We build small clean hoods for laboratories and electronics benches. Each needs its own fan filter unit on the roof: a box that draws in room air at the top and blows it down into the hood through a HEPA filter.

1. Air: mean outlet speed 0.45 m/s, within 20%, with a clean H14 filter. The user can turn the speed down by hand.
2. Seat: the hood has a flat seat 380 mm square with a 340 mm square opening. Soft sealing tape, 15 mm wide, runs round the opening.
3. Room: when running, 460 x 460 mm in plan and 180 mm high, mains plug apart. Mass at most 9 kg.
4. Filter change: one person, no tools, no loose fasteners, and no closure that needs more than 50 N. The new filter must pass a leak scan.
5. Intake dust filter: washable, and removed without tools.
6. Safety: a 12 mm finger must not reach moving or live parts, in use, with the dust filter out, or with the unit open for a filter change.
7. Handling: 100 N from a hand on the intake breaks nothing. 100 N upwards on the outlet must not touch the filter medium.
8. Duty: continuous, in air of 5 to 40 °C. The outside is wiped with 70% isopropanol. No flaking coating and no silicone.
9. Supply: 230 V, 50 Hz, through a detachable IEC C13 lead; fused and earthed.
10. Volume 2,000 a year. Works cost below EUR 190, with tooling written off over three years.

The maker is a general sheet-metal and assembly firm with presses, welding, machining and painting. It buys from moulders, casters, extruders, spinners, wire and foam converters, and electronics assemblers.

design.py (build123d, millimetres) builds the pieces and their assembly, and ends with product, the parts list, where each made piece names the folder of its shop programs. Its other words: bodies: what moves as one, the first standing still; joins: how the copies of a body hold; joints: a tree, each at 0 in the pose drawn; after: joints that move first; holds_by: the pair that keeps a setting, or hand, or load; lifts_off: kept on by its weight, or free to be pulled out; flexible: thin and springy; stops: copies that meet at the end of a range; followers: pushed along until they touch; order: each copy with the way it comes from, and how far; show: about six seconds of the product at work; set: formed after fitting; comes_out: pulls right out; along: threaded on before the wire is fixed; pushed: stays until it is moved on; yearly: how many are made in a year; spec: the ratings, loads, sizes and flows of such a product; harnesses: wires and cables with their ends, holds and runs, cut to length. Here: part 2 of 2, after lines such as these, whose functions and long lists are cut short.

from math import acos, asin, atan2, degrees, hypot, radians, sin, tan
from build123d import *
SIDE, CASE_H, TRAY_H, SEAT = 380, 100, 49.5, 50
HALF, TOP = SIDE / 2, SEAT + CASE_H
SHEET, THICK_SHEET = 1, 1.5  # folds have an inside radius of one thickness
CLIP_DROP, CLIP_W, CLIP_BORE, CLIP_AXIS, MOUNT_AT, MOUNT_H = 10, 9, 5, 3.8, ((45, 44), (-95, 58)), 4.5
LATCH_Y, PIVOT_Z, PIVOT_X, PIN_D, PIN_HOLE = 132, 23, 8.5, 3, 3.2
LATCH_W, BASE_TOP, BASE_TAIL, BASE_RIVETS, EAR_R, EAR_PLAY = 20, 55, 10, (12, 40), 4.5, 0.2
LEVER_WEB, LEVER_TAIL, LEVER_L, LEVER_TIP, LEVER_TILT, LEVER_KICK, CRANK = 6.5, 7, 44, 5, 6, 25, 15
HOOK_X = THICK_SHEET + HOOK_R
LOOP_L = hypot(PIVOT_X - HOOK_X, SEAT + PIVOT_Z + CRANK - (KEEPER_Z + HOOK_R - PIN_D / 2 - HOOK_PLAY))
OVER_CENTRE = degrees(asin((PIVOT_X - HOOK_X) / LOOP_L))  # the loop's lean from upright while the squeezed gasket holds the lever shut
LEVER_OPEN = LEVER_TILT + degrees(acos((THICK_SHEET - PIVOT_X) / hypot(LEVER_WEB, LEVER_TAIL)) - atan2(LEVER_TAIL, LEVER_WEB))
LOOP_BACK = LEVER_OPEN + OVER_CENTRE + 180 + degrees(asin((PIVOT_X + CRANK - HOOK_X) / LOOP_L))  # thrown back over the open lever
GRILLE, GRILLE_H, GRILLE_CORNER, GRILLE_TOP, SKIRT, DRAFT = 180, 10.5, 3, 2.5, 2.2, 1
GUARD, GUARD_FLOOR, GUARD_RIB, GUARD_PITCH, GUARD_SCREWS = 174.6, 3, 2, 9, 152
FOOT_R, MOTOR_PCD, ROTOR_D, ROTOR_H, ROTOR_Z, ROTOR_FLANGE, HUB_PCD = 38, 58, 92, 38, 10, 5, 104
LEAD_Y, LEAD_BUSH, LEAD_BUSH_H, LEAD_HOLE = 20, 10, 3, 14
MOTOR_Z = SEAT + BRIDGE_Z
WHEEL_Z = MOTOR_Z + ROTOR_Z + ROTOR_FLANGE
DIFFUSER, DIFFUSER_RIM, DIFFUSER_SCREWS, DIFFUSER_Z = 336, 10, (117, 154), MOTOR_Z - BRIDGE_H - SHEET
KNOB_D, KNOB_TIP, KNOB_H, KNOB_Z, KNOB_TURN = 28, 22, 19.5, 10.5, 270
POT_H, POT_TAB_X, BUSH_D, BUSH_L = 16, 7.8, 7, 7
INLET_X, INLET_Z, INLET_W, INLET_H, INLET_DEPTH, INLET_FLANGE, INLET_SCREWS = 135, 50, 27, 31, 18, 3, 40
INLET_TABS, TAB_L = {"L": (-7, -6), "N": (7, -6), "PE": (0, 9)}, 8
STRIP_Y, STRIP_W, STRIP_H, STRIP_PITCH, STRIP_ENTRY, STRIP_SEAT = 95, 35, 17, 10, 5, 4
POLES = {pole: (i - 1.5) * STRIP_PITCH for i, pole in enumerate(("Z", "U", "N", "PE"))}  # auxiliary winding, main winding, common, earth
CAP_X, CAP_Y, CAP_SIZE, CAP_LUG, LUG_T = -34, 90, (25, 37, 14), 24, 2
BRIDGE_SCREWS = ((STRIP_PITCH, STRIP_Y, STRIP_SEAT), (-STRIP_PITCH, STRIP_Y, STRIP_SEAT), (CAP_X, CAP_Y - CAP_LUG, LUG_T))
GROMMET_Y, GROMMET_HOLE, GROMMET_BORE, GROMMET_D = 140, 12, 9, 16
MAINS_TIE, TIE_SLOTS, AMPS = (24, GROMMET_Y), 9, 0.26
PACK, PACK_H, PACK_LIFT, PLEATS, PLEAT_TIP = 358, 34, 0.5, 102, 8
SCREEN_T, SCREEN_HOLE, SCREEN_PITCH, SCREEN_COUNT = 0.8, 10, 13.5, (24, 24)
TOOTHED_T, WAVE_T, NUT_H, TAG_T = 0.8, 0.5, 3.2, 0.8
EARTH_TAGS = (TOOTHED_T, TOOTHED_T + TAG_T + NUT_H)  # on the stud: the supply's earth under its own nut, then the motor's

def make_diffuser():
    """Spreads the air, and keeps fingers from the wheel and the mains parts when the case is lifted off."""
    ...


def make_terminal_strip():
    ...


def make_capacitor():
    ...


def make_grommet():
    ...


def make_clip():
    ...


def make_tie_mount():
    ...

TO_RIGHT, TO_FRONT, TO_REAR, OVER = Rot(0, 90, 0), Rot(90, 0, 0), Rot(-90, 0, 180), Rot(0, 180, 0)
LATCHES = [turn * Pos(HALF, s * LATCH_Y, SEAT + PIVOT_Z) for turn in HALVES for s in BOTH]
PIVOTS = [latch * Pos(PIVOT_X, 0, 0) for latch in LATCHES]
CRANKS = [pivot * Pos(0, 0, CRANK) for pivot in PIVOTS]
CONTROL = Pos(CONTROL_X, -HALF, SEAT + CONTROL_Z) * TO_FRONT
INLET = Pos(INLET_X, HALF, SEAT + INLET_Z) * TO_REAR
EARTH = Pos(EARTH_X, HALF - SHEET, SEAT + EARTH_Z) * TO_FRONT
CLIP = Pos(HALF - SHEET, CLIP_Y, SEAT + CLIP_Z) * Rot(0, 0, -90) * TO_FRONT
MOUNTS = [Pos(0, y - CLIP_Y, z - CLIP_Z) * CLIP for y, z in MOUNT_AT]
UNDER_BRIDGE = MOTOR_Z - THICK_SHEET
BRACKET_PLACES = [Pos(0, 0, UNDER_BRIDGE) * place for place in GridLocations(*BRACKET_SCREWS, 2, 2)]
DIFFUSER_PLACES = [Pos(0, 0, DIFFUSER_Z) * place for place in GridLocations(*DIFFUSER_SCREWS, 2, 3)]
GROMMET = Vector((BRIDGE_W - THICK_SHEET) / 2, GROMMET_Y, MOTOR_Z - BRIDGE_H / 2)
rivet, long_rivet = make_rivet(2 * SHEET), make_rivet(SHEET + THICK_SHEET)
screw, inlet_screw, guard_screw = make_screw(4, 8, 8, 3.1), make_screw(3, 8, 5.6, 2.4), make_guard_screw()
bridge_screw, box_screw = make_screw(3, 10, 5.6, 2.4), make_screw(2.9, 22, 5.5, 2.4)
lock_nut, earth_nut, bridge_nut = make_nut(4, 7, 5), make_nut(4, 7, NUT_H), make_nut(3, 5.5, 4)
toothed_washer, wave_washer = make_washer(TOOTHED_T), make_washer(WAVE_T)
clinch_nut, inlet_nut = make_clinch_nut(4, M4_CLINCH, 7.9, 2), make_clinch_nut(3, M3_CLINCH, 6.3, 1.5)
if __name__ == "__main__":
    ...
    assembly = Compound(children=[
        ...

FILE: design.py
        *[EARTH * Pos(0, 0, z + TAG_T) * earth_nut for z in (EARTH_TAGS[0], EARTH_TAGS[1] + TOOTHED_T)],  # Earth nut
        Pos(0, STRIP_Y, UNDER_BRIDGE) * OVER * make_terminal_strip(),  # Terminal strip-1
        Pos(CAP_X, CAP_Y, UNDER_BRIDGE) * OVER * make_capacitor(),  # Run capacitor-1
        *[Pos(x, y, UNDER_BRIDGE - z) * OVER * bridge_screw for x, y, z in BRIDGE_SCREWS],  # Bridge screw
        *[Pos(x, y, MOTOR_Z) * bridge_nut for x, y, _ in BRIDGE_SCREWS],  # Bridge nut
        Pos(GROMMET) * TO_RIGHT * make_grommet(),  # Grommet-1
        *[place * Pos(0, 0, 2 * THICK_SHEET) * clinch_nut for place in BRACKET_PLACES],  # Bracket nut
        *[place * OVER * toothed_washer for place in BRACKET_PLACES],  # Toothed washer
        *[place * OVER * Pos(0, 0, TOOTHED_T) * screw for place in BRACKET_PLACES],  # Screw
        Pos(0, 0, DIFFUSER_Z) * make_diffuser(),  # Diffuser-1
        *[place * Pos(0, 0, SHEET + THICK_SHEET) * clinch_nut for place in DIFFUSER_PLACES],  # Diffuser nut
        *[place * OVER * toothed_washer for place in DIFFUSER_PLACES],  # Toothed washer
        *[place * OVER * Pos(0, 0, TOOTHED_T) * screw for place in DIFFUSER_PLACES],  # Screw
        CLIP * make_clip(),  # Cable clip-1
        CLIP * Pos(0, 0, -SHEET) * OVER * long_rivet,  # Long rivet-19
        *[place * Pos(THICK_SHEET, 0, z) * TO_RIGHT * long_rivet for place in LATCHES for z in BASE_RIVETS],  # Long rivet
        *[place * make_tie_mount() for place in MOUNTS],  # Tie mount
    ])


# ---- Product

def made(folder, material, finish):
    return {"folder": folder, "material": material, "finish": finish}


def copies(name, first, last):
    return [f"{name}-{n}" for n in range(first, last + 1)]


def put(what, way, travel=30):
    return {"put": [what] if isinstance(what, str) else what, "from": way, "travel": travel}


def group(name, first, *steps):
    return {"group": name, "steps": [{"put": [first] if isinstance(first, str) else first}, *steps]}


def members(step):
    """All copies that a step or group of the order puts."""
    return [c for c in step.get("put", []) if c[0] != "@"] + [c for inner in step.get("steps", []) for c in members(inner)]


UP, DOWN, RIGHT, LEFT, REAR, FRONT = (0, 0, 1), (0, 0, -1), (1, 0, 0), (-1, 0, 0), (0, 1, 0), (0, -1, 0)
LATCH_SIDES = {1: RIGHT, 2: RIGHT, 3: LEFT, 4: LEFT}


def latch_steps(n):
    out = LATCH_SIDES[n]
    return [put(f"Latch base-{n}", out), put(copies("Long rivet", 18 + 2 * n, 19 + 2 * n), out), put(f"Latch lever-{n}", out),
            put(f"Latch pivot-{n}", FRONT)]


def spigots_on(wall):
    return put([tab for tab, on in SPIGOT_WALLS.items() if on == wall], DOWN)


def latches_at(angle, bar_x=HOOK_X):
    """All levers at this angle, with each loop's bar so far from the wall."""
    lean = degrees(asin((PIVOT_X + CRANK * sin(radians(angle)) - bar_x) / LOOP_L))
    return {f"{joint} {n}": round(value, 1) for n in LATCH_SIDES for joint, value in (("lever", angle), ("loop", lean - OVER_CENTRE - angle))}


def strip_end(out, *poles, entry=1):
    """Each pole has two entries on each side, one under the other."""
    pins = {pole: Vector(POLES[pole], STRIP_Y + out[1] * STRIP_W / 2, UNDER_BRIDGE - entry * STRIP_ENTRY) for pole in poles}
    return {"on": "Terminal strip-1", "by": "spring", "at": sum(pins.values(), Vector()) / len(pins), "out": out, "pins": pins}


def inlet_end(*poles):
    pins = {pole: (INLET * Pos(*INLET_TABS[pole], -INLET_DEPTH - TAB_L)).position for pole in poles}
    return {"on": "Mains inlet-1", "by": "spade 4.8", "at": sum(pins.values(), Vector()) / len(pins), "out": FRONT, "pins": pins}


def stud_end(height, out):
    return {"on": "Earth stud-1", "by": "ring M4", "at": (EARTH * Pos(0, 0, height)).position, "out": out, "row": FRONT}


UNLATCHED = latches_at(int(LEVER_OPEN), PIVOT_X + CRANK - 1)
CORNER_SEALS, MITRE_SEALS = copies("Top seal", 1, 4) + copies("Seat seal", 1, 4), copies("Mitre seal", 1, 4)
TRAY_WALLS = copies("Tray side", 1, 2) + copies("Tray end", 1, 2)
POTTINGS = {"Potting-1": "Filter rail-1", "Potting-2": "Filter rail-3", "Side potting-1": "Filter rail-4", "Side potting-2": "Filter rail-2"}
SPIGOT_WALLS = {f"Spigot tab-{2 * n + k}": wall for n, wall in enumerate(("Right end-1", "Cover-1", "Left end-1", "Cover-1")) for k in (1, 2)}
# The crimped frame stands on edge in a jig that centres the pack. Its lowest rail is a trough, shut by the mitres: resin is run in
# between lip and pack, and gels before the filter is turned onto the next rail.
FILTER_STEPS = group(
    "filter", "Filter rail-1", put("Corner key-1", LEFT, 40), put("Corner key-2", RIGHT, 40),
    put("Filter rail-2", REAR, 40), put("Filter rail-4", REAR, 40), put("Pull tab-1", RIGHT), put("Pull tab-2", LEFT),
    put("HEPA filter pack-1", REAR, SIDE),
    group("last rail", "Filter rail-3", put("Corner key-3", RIGHT, 40), put("Corner key-4", LEFT, 40)), put("@last rail", REAR, 40),
    *[{"put": [c], "in_place": "poured"} for c in POTTINGS], put("Gasket-1", UP))
TRAY_STEPS = group(
    "tray", "Tray end-1", put("Tray side-1", REAR), put("Tray side-2", FRONT), put("Tray end-2", LEFT),
    put(copies("Rivet", 1, 4), REAR), put(copies("Rivet", 5, 8), FRONT),
    put(copies("Keeper", 1, 2), RIGHT), put(copies("Long rivet", 1, 4), RIGHT),
    put(copies("Keeper", 3, 4), LEFT), put(copies("Long rivet", 5, 8), LEFT),
    put("Outlet screen-1", UP, 60), FILTER_STEPS, put("@filter", UP, 60))
FAN_STEPS = group(
    "fan", "Motor bridge-1", put(copies("Diffuser nut", 1, 6), UP), put("Grommet-1", RIGHT), put(["Motor stator-1", "Motor rotor-1"], UP),
    put(copies("Toothed washer", 1, 4), DOWN), put(copies("Screw", 5, 8), DOWN),
    put(["Terminal strip-1", "Run capacitor-1"], DOWN), put(copies("Bridge screw", 1, 3), DOWN), put(copies("Bridge nut", 1, 3), UP),
    group("wheel", "Fan wheel-1", put("Fan shroud-1", UP)), put("@wheel", UP, 50),
    put(copies("Wave washer", 1, 4), UP, 60), put(copies("Screw", 1, 4), UP, 60))
CONTROL_STEPS = group(
    "control", "Control board-1", put(["Potentiometer-1", "Potentiometer shaft-1"], FRONT), put("Control chassis-1", FRONT, 50),
    put("Bush nut-1", FRONT), put("Back box-1", REAR), put(copies("Box screw", 1, 2), REAR))
CASE_STEPS = group(
    "case", "Cover-1", spigots_on("Cover-1"),
    put(copies("Control nut", 1, 2), REAR), put(copies("Inlet nut", 1, 2), FRONT), put("Earth stud-1", REAR),
    put("Guard-1", UP), put(copies("Guard screw", 1, 4), UP), put("Inlet ring-1", DOWN, 110), put(copies("Lock nut", 1, 4), DOWN),
    group("rear bracket", "Bridge bracket-1", put(["Bracket nut-2", "Bracket nut-4"], UP)), put("@rear bracket", FRONT),
    group("front bracket", "Bridge bracket-2", put(["Bracket nut-1", "Bracket nut-3"], UP)), put("@front bracket", REAR),
    put(copies("Long rivet", 9, 13), REAR), put(copies("Long rivet", 14, 18), FRONT),
    group("right end", "Right end-1", spigots_on("Right end-1"), *latch_steps(1), *latch_steps(2),
          put(["Cable clip-1", *copies("Tie mount", 1, 2)], LEFT), put("Long rivet-19", RIGHT)),
    put("@right end", RIGHT), group("left end", "Left end-1", spigots_on("Left end-1"), *latch_steps(3), *latch_steps(4)), put("@left end", LEFT),
    put(copies("Rivet", 9, 12), REAR), put(copies("Rivet", 13, 16), FRONT), put(copies("Rivet", 17, 26), UP),
    {"put": MITRE_SEALS, "in_place": "poured"}, {"put": CORNER_SEALS, "in_place": "poured"},  # gunned in as a paste
    CONTROL_STEPS, put("@control", FRONT, 50), put(copies("Screw", 9, 10), FRONT), put("Control plate-1", FRONT), put("Knob-1", FRONT),
    put("Mains inlet-1", REAR), put(copies("Inlet screw", 1, 2), REAR),
    FAN_STEPS, put("@fan", DOWN, 110), put(copies("Toothed washer", 7, 10), DOWN, 40), put(copies("Screw", 11, 14), DOWN, 50),
    *[put(c, FRONT) for c in ("Toothed washer-5", "Earth nut-1", "Toothed washer-6", "Earth nut-2")],
    put("Diffuser-1", DOWN), put(copies("Toothed washer", 11, 16), DOWN), put(copies("Screw", 15, 20), DOWN),
    put("Prefilter-1", UP), put("Grille-1", UP))
MOVING = {"wheel": ["Motor rotor-1", "Fan wheel-1", "Fan shroud-1", *copies("Screw", 1, 4), *copies("Wave washer", 1, 4)],
          "knob": ["Potentiometer shaft-1", "Knob-1"],
          **{f"{name} {n}": [f"Latch {name}-{n}"] for n in LATCH_SIDES for name in ("lever", "loop")}}

STAINLESS, MIRROR, WHITE, BLACK = "stainless steel 304", "polished stainless steel", "white plastic", "#2b2c36 plastic"
MOTOR = "external-rotor capacitor motor 230 V 55 W 2500 rpm with thermal cut-out and zinc-plated rotor"
POT = "rotary potentiometer 16 mm 500k with 250 V 1 A switch and insulated T18 shaft"
SEALANT = "cast polyurethane", "light grey rubber"  # one-part urethane sealant, free of silicone
BLIND_RIVET = {"set": True, "finish": "stainless steel", "material": STAINLESS, "grams": 1}

product = {
    "name": "Small fan filter unit",
    "yearly": 2000,
    "pieces": {
        "Cover": made("cover", STAINLESS, MIRROR),
        "Right end": made("right_end", STAINLESS, MIRROR),
        "Left end": made("left_end", STAINLESS, MIRROR),
        "Tray side": made("tray_side", STAINLESS, MIRROR),
        "Tray end": made("tray_end", STAINLESS, MIRROR),
        "Top seal": made("top_seal", *SEALANT),
        "Seat seal": made("seat_seal", *SEALANT),
        "Mitre seal": made("mitre_seal", *SEALANT),
        "Spigot tab": made("spigot_tab", STAINLESS, "stainless steel"),
        "Motor bridge": made("bridge", "galvanised steel DX51D", "zinc steel"),
        "Bridge bracket": made("bracket", "galvanised steel DX51D", "zinc steel"),
        "Diffuser": made("diffuser", "aluminium 5052-H32", "aluminium"),
        "Inlet ring": made("inlet_ring", "galvanised steel DX51D", "zinc steel"),
        "Outlet screen": made("screen", STAINLESS, "stainless steel"),
        "Latch base": made("latch_base", STAINLESS, "stainless steel"),
        "Latch lever": made("lever", STAINLESS, "stainless steel"),
        "Latch loop": {**made("loop", STAINLESS, "stainless steel"), "set": True},  # cold-drawn wire with a proof stress of at least 600 MPa
        "Keeper": made("keeper", STAINLESS, "stainless steel"),
        "Grille": made("retainer", "ABS", BLACK),
        "Guard": made("guard", "ABS", BLACK),
        "Prefilter": made("prefilter", "foam", "black foam"),  # open-cell polyurethane
        "Fan wheel": made("wheel", "PA6-GF30", "black plastic"),
        "Fan shroud": made("shroud", "PA6-GF30", "black plastic"),
        "Control plate": made("control_plate", "PC V0", WHITE),
        "Control chassis": made("chassis", "PC V0", WHITE),
        "Back box": made("back_box", "PC V0", WHITE),
        "Knob": made("knob", "ABS V0", WHITE),
        "Control board": made("board", "FR4", "green plastic"),
        "Filter rail": made("rail", "aluminium 6063-T6", "aluminium"),
        "Corner key": made("corner_key", "aluminium 5052-H32", "aluminium"),
        "Potting": made("potting", "cast polyurethane", "#e8e2cf plastic"),
        "Side potting": made("side_potting", "cast polyurethane", "#e8e2cf plastic"),
        "Pull tab": {**made("pull_tab", "PET", WHITE), "flexible": True},
        "Gasket": made("gasket", "foam", "black foam"),  # closed-cell neoprene of grade 2C2, 50 kPa when squeezed by a third
        "HEPA filter pack": {"bought": f"H14 glass-fibre filter media, mini-pleat pack {PACK} x {PACK} x {PACK_H}", "finish": "white paper",
                             "material": "glass-fibre filter paper", "grams": 250},
        "Motor stator": {"bought": MOTOR, "finish": "aluminium", "grams": 600, "threads": [
            {"male": False, "d": 4, "pitch": 0.7, "from": p.position, "to": p.position + (0, 0, 9)} for p in PolarLocations(MOTOR_PCD / 2, 4, 45)]},
        "Motor rotor": {"bought": MOTOR, "finish": "zinc steel", "grams": 400, "threads": [
            {"male": False, "d": 4, "pitch": 0.7, "from": p.position + (0, 0, ROTOR_FLANGE), "to": p.position} for p in PolarLocations(HUB_PCD / 2, 4)]},
        "Potentiometer": {"bought": POT, "finish": "zinc steel", "grams": 10,
                          "threads": [{"male": True, "d": BUSH_D, "pitch": 0.75, "from": [0, 0, 0], "to": [0, 0, BUSH_L]}]},
        "Potentiometer shaft": {"bought": POT, "finish": "black plastic", "grams": 1},
        "Bush nut": {"bought": "potentiometer panel nut M7 x 0.75", "finish": "zinc steel", "grams": 1,
                     "threads": [{"male": False, "d": BUSH_D, "pitch": 0.75, "from": [0, 0, 0], "to": [0, 0, 2]}]},
        "Mains inlet": {"bought": "IEC 60320 C14 inlet 250 V with fuse T1A 5 x 20", "finish": "black plastic", "grams": 18},
        "Terminal strip": {"bought": "push-button spring terminal strip 4-way, four wires a pole, 0.5 to 4 mm2 500 V", "finish": WHITE, "grams": 22},
        "Run capacitor": {"bought": "motor run capacitor CBB61 1.5 uF 450 V with leads", "finish": "black plastic", "grams": 20},
        "Cable clip": {"bought": "cushioned stainless P-clip DIN 3016 5 x 9", "finish": "stainless steel", "grams": 3},
        "Grommet": {"bought": f"open rubber grommet, bore {GROMMET_BORE}, for a hole of {GROMMET_HOLE} in sheet of {THICK_SHEET}",
                    "finish": "black rubber", "material": "rubber EPDM", "grams": 1},
        "Tie mount": {"bought": "self-adhesive cable tie mount 19 x 19", "finish": WHITE, "material": "ABS", "grams": 1},
        "Rivet": {"bought": "sealed blind rivet 4 x 8 A2, set on a grip of 2", **BLIND_RIVET},
        "Long rivet": {"bought": "sealed blind rivet 4 x 8 A2, set on a grip of 2.5", **BLIND_RIVET},
        "Latch pivot": {"bought": "RIVET 3x20", "finish": "stainless steel"},  # named by its grip: an A2 blank 3 x 25, headed to a stop so that the lever stays free
        "Screw": {"bought": "ISO7045 M4x8"},
        "Inlet screw": {"bought": "ISO7045 M3x8"},
        "Guard screw": {"bought": "ISO10642 M4x12"},
        "Bridge screw": {"bought": "ISO7045 M3x10"},
        "Bridge nut": {"bought": "ISO10511 M3"},
        "Wave washer": {"bought": "DIN137 M4"},
        "Box screw": {"bought": "TAPPING 2.9x22"},
        "Lock nut": {"bought": "ISO10511 M4"},
        "Bracket nut": {"bought": "CLINCH M4"},
        "Diffuser nut": {"bought": "CLINCH M4"},
        "Control nut": {"bought": "CLINCH M4"},  # this and the next two are of hardened stainless, to clinch in 304
        "Inlet nut": {"bought": "CLINCH M3"},
        "Earth stud": {"bought": "STUD M4x15"},
        "Earth nut": {"bought": "ISO4032 M4"},
        "Toothed washer": {"bought": "toothed lock washer DIN 6798 A4.3", "finish": "stainless steel", "grams": 0.3},
    },
    "bodies": {"tray": ["Tray side-1"], "case": [c for c in members(CASE_STEPS) if not any(c in body for body in MOVING.values())], **MOVING},
    "joins": [
        *[[c, "Cover-1", "press"] for c in (*copies("Control nut", 1, 2), *copies("Inlet nut", 1, 2), "Earth stud-1")],
        *[[f"Bracket nut-{n}", f"Bridge bracket-{n % 2 + 1}", "press"] for n in range(1, 5)],
        *[[c, "Motor bridge-1", "press"] for c in copies("Diffuser nut", 1, 6)],
        *[[tab, wall, "weld"] for tab, wall in SPIGOT_WALLS.items()],  # TIG, across both ends of the foot
        *[[c, "Cover-1", "glue"] for c in CORNER_SEALS + MITRE_SEALS],
        # Laps and flanges are bedded in wet sealant before they are riveted or screwed; the film is left out
        *[[c, "Cover-1", "glue"] for c in ("Right end-1", "Left end-1", "Control chassis-1", "Mains inlet-1")],
        *[[c, "Right end-1", "glue"] for c in copies("Tie mount", 1, 2)],
        *[[c, "Motor rotor-1", "glue"] for c in copies("Screw", 1, 4)],  # thread lock, which a screwdriver undoes
        ["Grille-1", "Guard-1", "snap"], ["Control plate-1", "Control chassis-1", "snap"],
        ["Fan shroud-1", "Fan wheel-1", "weld"],  # ultrasonic
        ["Knob-1", "Potentiometer shaft-1", "press"], ["Potentiometer-1", "Control board-1", "solder"],
        *[[f"Corner key-{n}", f"Filter rail-{k}", "crimp"] for n in range(1, 5) for k in (n, n - 1 or 4)],
        *[[resin, c, "glue"] for resin, rail in POTTINGS.items() for c in (rail, "HEPA filter pack-1")],
        *[[f"Pull tab-{n}", c, "glue"] for n in (1, 2) for c in (f"Side potting-{n}", POTTINGS[f"Side potting-{n}"])],
        *[["Gasket-1", c, "glue"] for c in copies("Filter rail", 1, 4)],
        *[[c, "Outlet screen-1", "rests"] for c in copies("Filter rail", 1, 4)],
        *[["Outlet screen-1", c, "weld"] for c in TRAY_WALLS],  # spot welds
    ],
    "joints": [
        {"name": "lift", "type": "slide", "on": "tray", "moves": "case", "at": [0, 0, SEAT], "axis": UP, "range": [0, 150],
         "after": UNLATCHED, "lifts_off": True, "comes_out": True},  # the spigot tabs guide it until it is clear of the tray
        {"name": "fan", "type": "hinge", "on": "case", "moves": "wheel", "at": [0, 0, WHEEL_Z], "axis": DOWN},
        {"name": "speed", "type": "hinge", "on": "case", "moves": "knob", "at": CONTROL.position, "axis": REAR, "range": [0, KNOB_TURN],
         "holds_by": ["Potentiometer-1", "Potentiometer shaft-1"]},
        # The gasket is the latches' spring: it pulls each loop into its hook with about 200 N, and no play is left there
        *[{"name": f"lever {n}", "type": "hinge", "on": "case", "moves": f"lever {n}", "at": PIVOTS[n - 1].position, "axis": [0, out[0], 0],
           "range": [0, LEVER_OPEN], "holds_by": [f"Latch loop-{n}", f"Keeper-{n}"]} for n, out in LATCH_SIDES.items()],
        *[{"name": f"loop {n}", "type": "hinge", "on": f"lever {n}", "moves": f"loop {n}", "at": CRANKS[n - 1].position, "axis": [0, out[0], 0],
           "range": [-LOOP_BACK, 0], "after": {f"lever {n}": LEVER_OPEN}, "holds_by": [f"Latch loop-{n}", f"Keeper-{n}"]} for n, out in LATCH_SIDES.items()],
    ],
    # A loop follows its keeper only while it is hooked; a finger hangs it in and swings it out
    "followers": [{"joint": f"loop {n}", "between": [f"Latch loop-{n}", f"Keeper-{n}"], "pushed": True} for n in LATCH_SIDES],
    "stops": [{"joint": f"lever {n}", "at": at, "between": [f"Latch {piece}-{n}", f"Latch base-{n}"]}
              for n in LATCH_SIDES for at, piece in ((0, "loop"), (LEVER_OPEN, "lever"))],
    "harnesses": [
        {"name": "Motor", "after": "Bridge nut-3",
         "ends": {"motor": {"on": "Motor stator-1", "by": "lead", "at": [0, LEAD_Y, MOTOR_Z - LEAD_BUSH_H], "out": DOWN, "row": RIGHT, "pitch": 2},
                  "strip": strip_end(FRONT, *POLES)},
         "runs": [["motor", 70, [0, 40, 63], "strip"]],
         "wires": [[pole, f"motor.{n + 1}", f"strip.{pole}", f"0.5 mm2 {colour}", AMPS * (pole != "PE")]
                   for n, (pole, colour) in enumerate(zip(POLES, ("brown", "black", "blue", "green-yellow")))]},
        {"name": "Capacitor", "after": "Bridge nut-3",  # from the live end of the main winding to the auxiliary winding
         "ends": {"capacitor": {"on": "Run capacitor-1", "by": "lead", "at": [CAP_X, CAP_Y + CAP_SIZE[1] / 2, UNDER_BRIDGE - CAP_SIZE[2] / 2],
                                "out": REAR, "row": RIGHT, "pitch": 4}, "strip": strip_end(REAR, "Z", "U", entry=2)},
         "runs": [["capacitor", 75, [-24, 140, 68], "strip"]],
         "wires": [["U", "capacitor.1", "strip.U", "0.5 mm2 black", AMPS / 2], ["Z", "capacitor.2", "strip.Z", "0.5 mm2 black", AMPS / 2]]},
        {"name": "Mains", "after": "Earth nut-1",
         "ends": {"inlet": inlet_end("L", "N"), "strip": strip_end(REAR, "U", "N"), "control": {"board": "Control board-1", "ref": "J1", "out": RIGHT}},
         "holds": {"clip": {"by": "Cable clip-1", "at": (CLIP * Pos(0, -CLIP_DROP, CLIP_AXIS)).position, "along": FRONT},
                   "fork": {"at": [INLET_X, 110, SEAT + 40], "along": FRONT},
                   **{f"wall{n}": {"tie": f"Tie mount-{n}", "at": (mount * Pos(0, 0, MOUNT_H + 3)).position, "along": FRONT}
                      for n, mount in enumerate(MOUNTS, 1)},
                   "tie": {"tie": "Motor bridge-1", "at": [*MAINS_TIE, UNDER_BRIDGE - 3], "along": LEFT}},
         "runs": [{"via": ["inlet", 44, "fork", 86, "wall1", 85, "clip", 59, "wall2", 95, [178, -150, 120], "control"], "cover": "sleeve"},
                  {"via": ["fork", 132, [105, 105, 82], GROMMET + (15, 0, 0), GROMMET + (0, 0, 1.5), "tie", 40, "strip"], "cover": "sleeve"}],
         "wires": [["L", "inlet.L", "control.1", "0.75 mm2 brown", AMPS], ["U", "control.2", "strip.U", "0.75 mm2 black", AMPS],
                   ["N", "inlet.N", "strip.N", "0.75 mm2 blue", AMPS]]},
        {"name": "Earth", "after": "Toothed washer-5", "ends": {"inlet": inlet_end("PE"), "stud": stud_end(EARTH_TAGS[0], UP)},
         "runs": [["inlet", 120, [110, 135, 125], "stud"]], "wires": [["PE", "inlet.PE", "stud.1", "0.75 mm2 green-yellow"]]},
        {"name": "Motor earth", "after": "Earth nut-1", "ends": {"stud": stud_end(EARTH_TAGS[1], DOWN), "strip": strip_end(REAR, "PE")},
         "runs": [["stud", 135, [80, 165, 78], GROMMET + (15, 0, -3), GROMMET + (-15, 0, -3), "strip"]],
         "wires": [["PE", "stud.1", "strip.PE", "0.75 mm2 green-yellow"]]},
    ],
    "spec": {
        "size": [None, None, TOP + GRILLE_H], "grams": 8000, "volts": 230, "watts": 55, "rpm": 2500, "ip": 20, "range_c": [5, 40],
        "meets": ["air"], "wetted": ["HEPA filter pack-1", *POTTINGS, "Outlet screen-1", *copies("Filter rail", 1, 4), *TRAY_WALLS],
        "mates": [["Tray side-1", "hood seat 380 x 380", [0, 0, 0], DOWN], ["Mains inlet-1", "IEC 60320 C14", INLET.position, REAR]],
        "loads": [{"on": "Guard-1", "newtons": 100, "way": DOWN, "at": [0, 0, TOP + GUARD_FLOOR]}],  # a hand that leans on the intake
        "flows": [{"of": "air", "bar": 0.002, "in": [45, 20, TOP + GRILLE_H], "out": [SCREEN_PITCH / 2, SCREEN_PITCH / 2, SHEET / 2]}],
    },
    # Each latch is really built whole, loop and all, then riveted on open, and hooked and shut last
    "order": [*TRAY_STEPS["steps"], CASE_STEPS, put("@case", UP, 60),
              *[{"put": [f"Latch loop-{n}"], "path": [[0, 0, -8], [30 * out[0], 0, 0]]} for n, out in LATCH_SIDES.items()]],
    "show": [  # the knob clicks on at full speed, and slows the fan as it turns further
        {"move": {"speed": 35, "fan": 270}, "seconds": 0.5}, {"move": {"fan": 1350}, "seconds": 1, "steady": True},
        {"move": {"speed": KNOB_TURN, "fan": 1980}, "seconds": 1.1, "steady": True}, {"move": {"speed": 0, "fan": 2160}, "seconds": 0.7},
        {"move": latches_at(35), "seconds": 0.3, "steady": True}, {"move": latches_at(70), "seconds": 0.3, "steady": True},
        {"move": UNLATCHED, "seconds": 0.5}, {"move": {"lift": 150}, "seconds": 1.6},
    ],
}
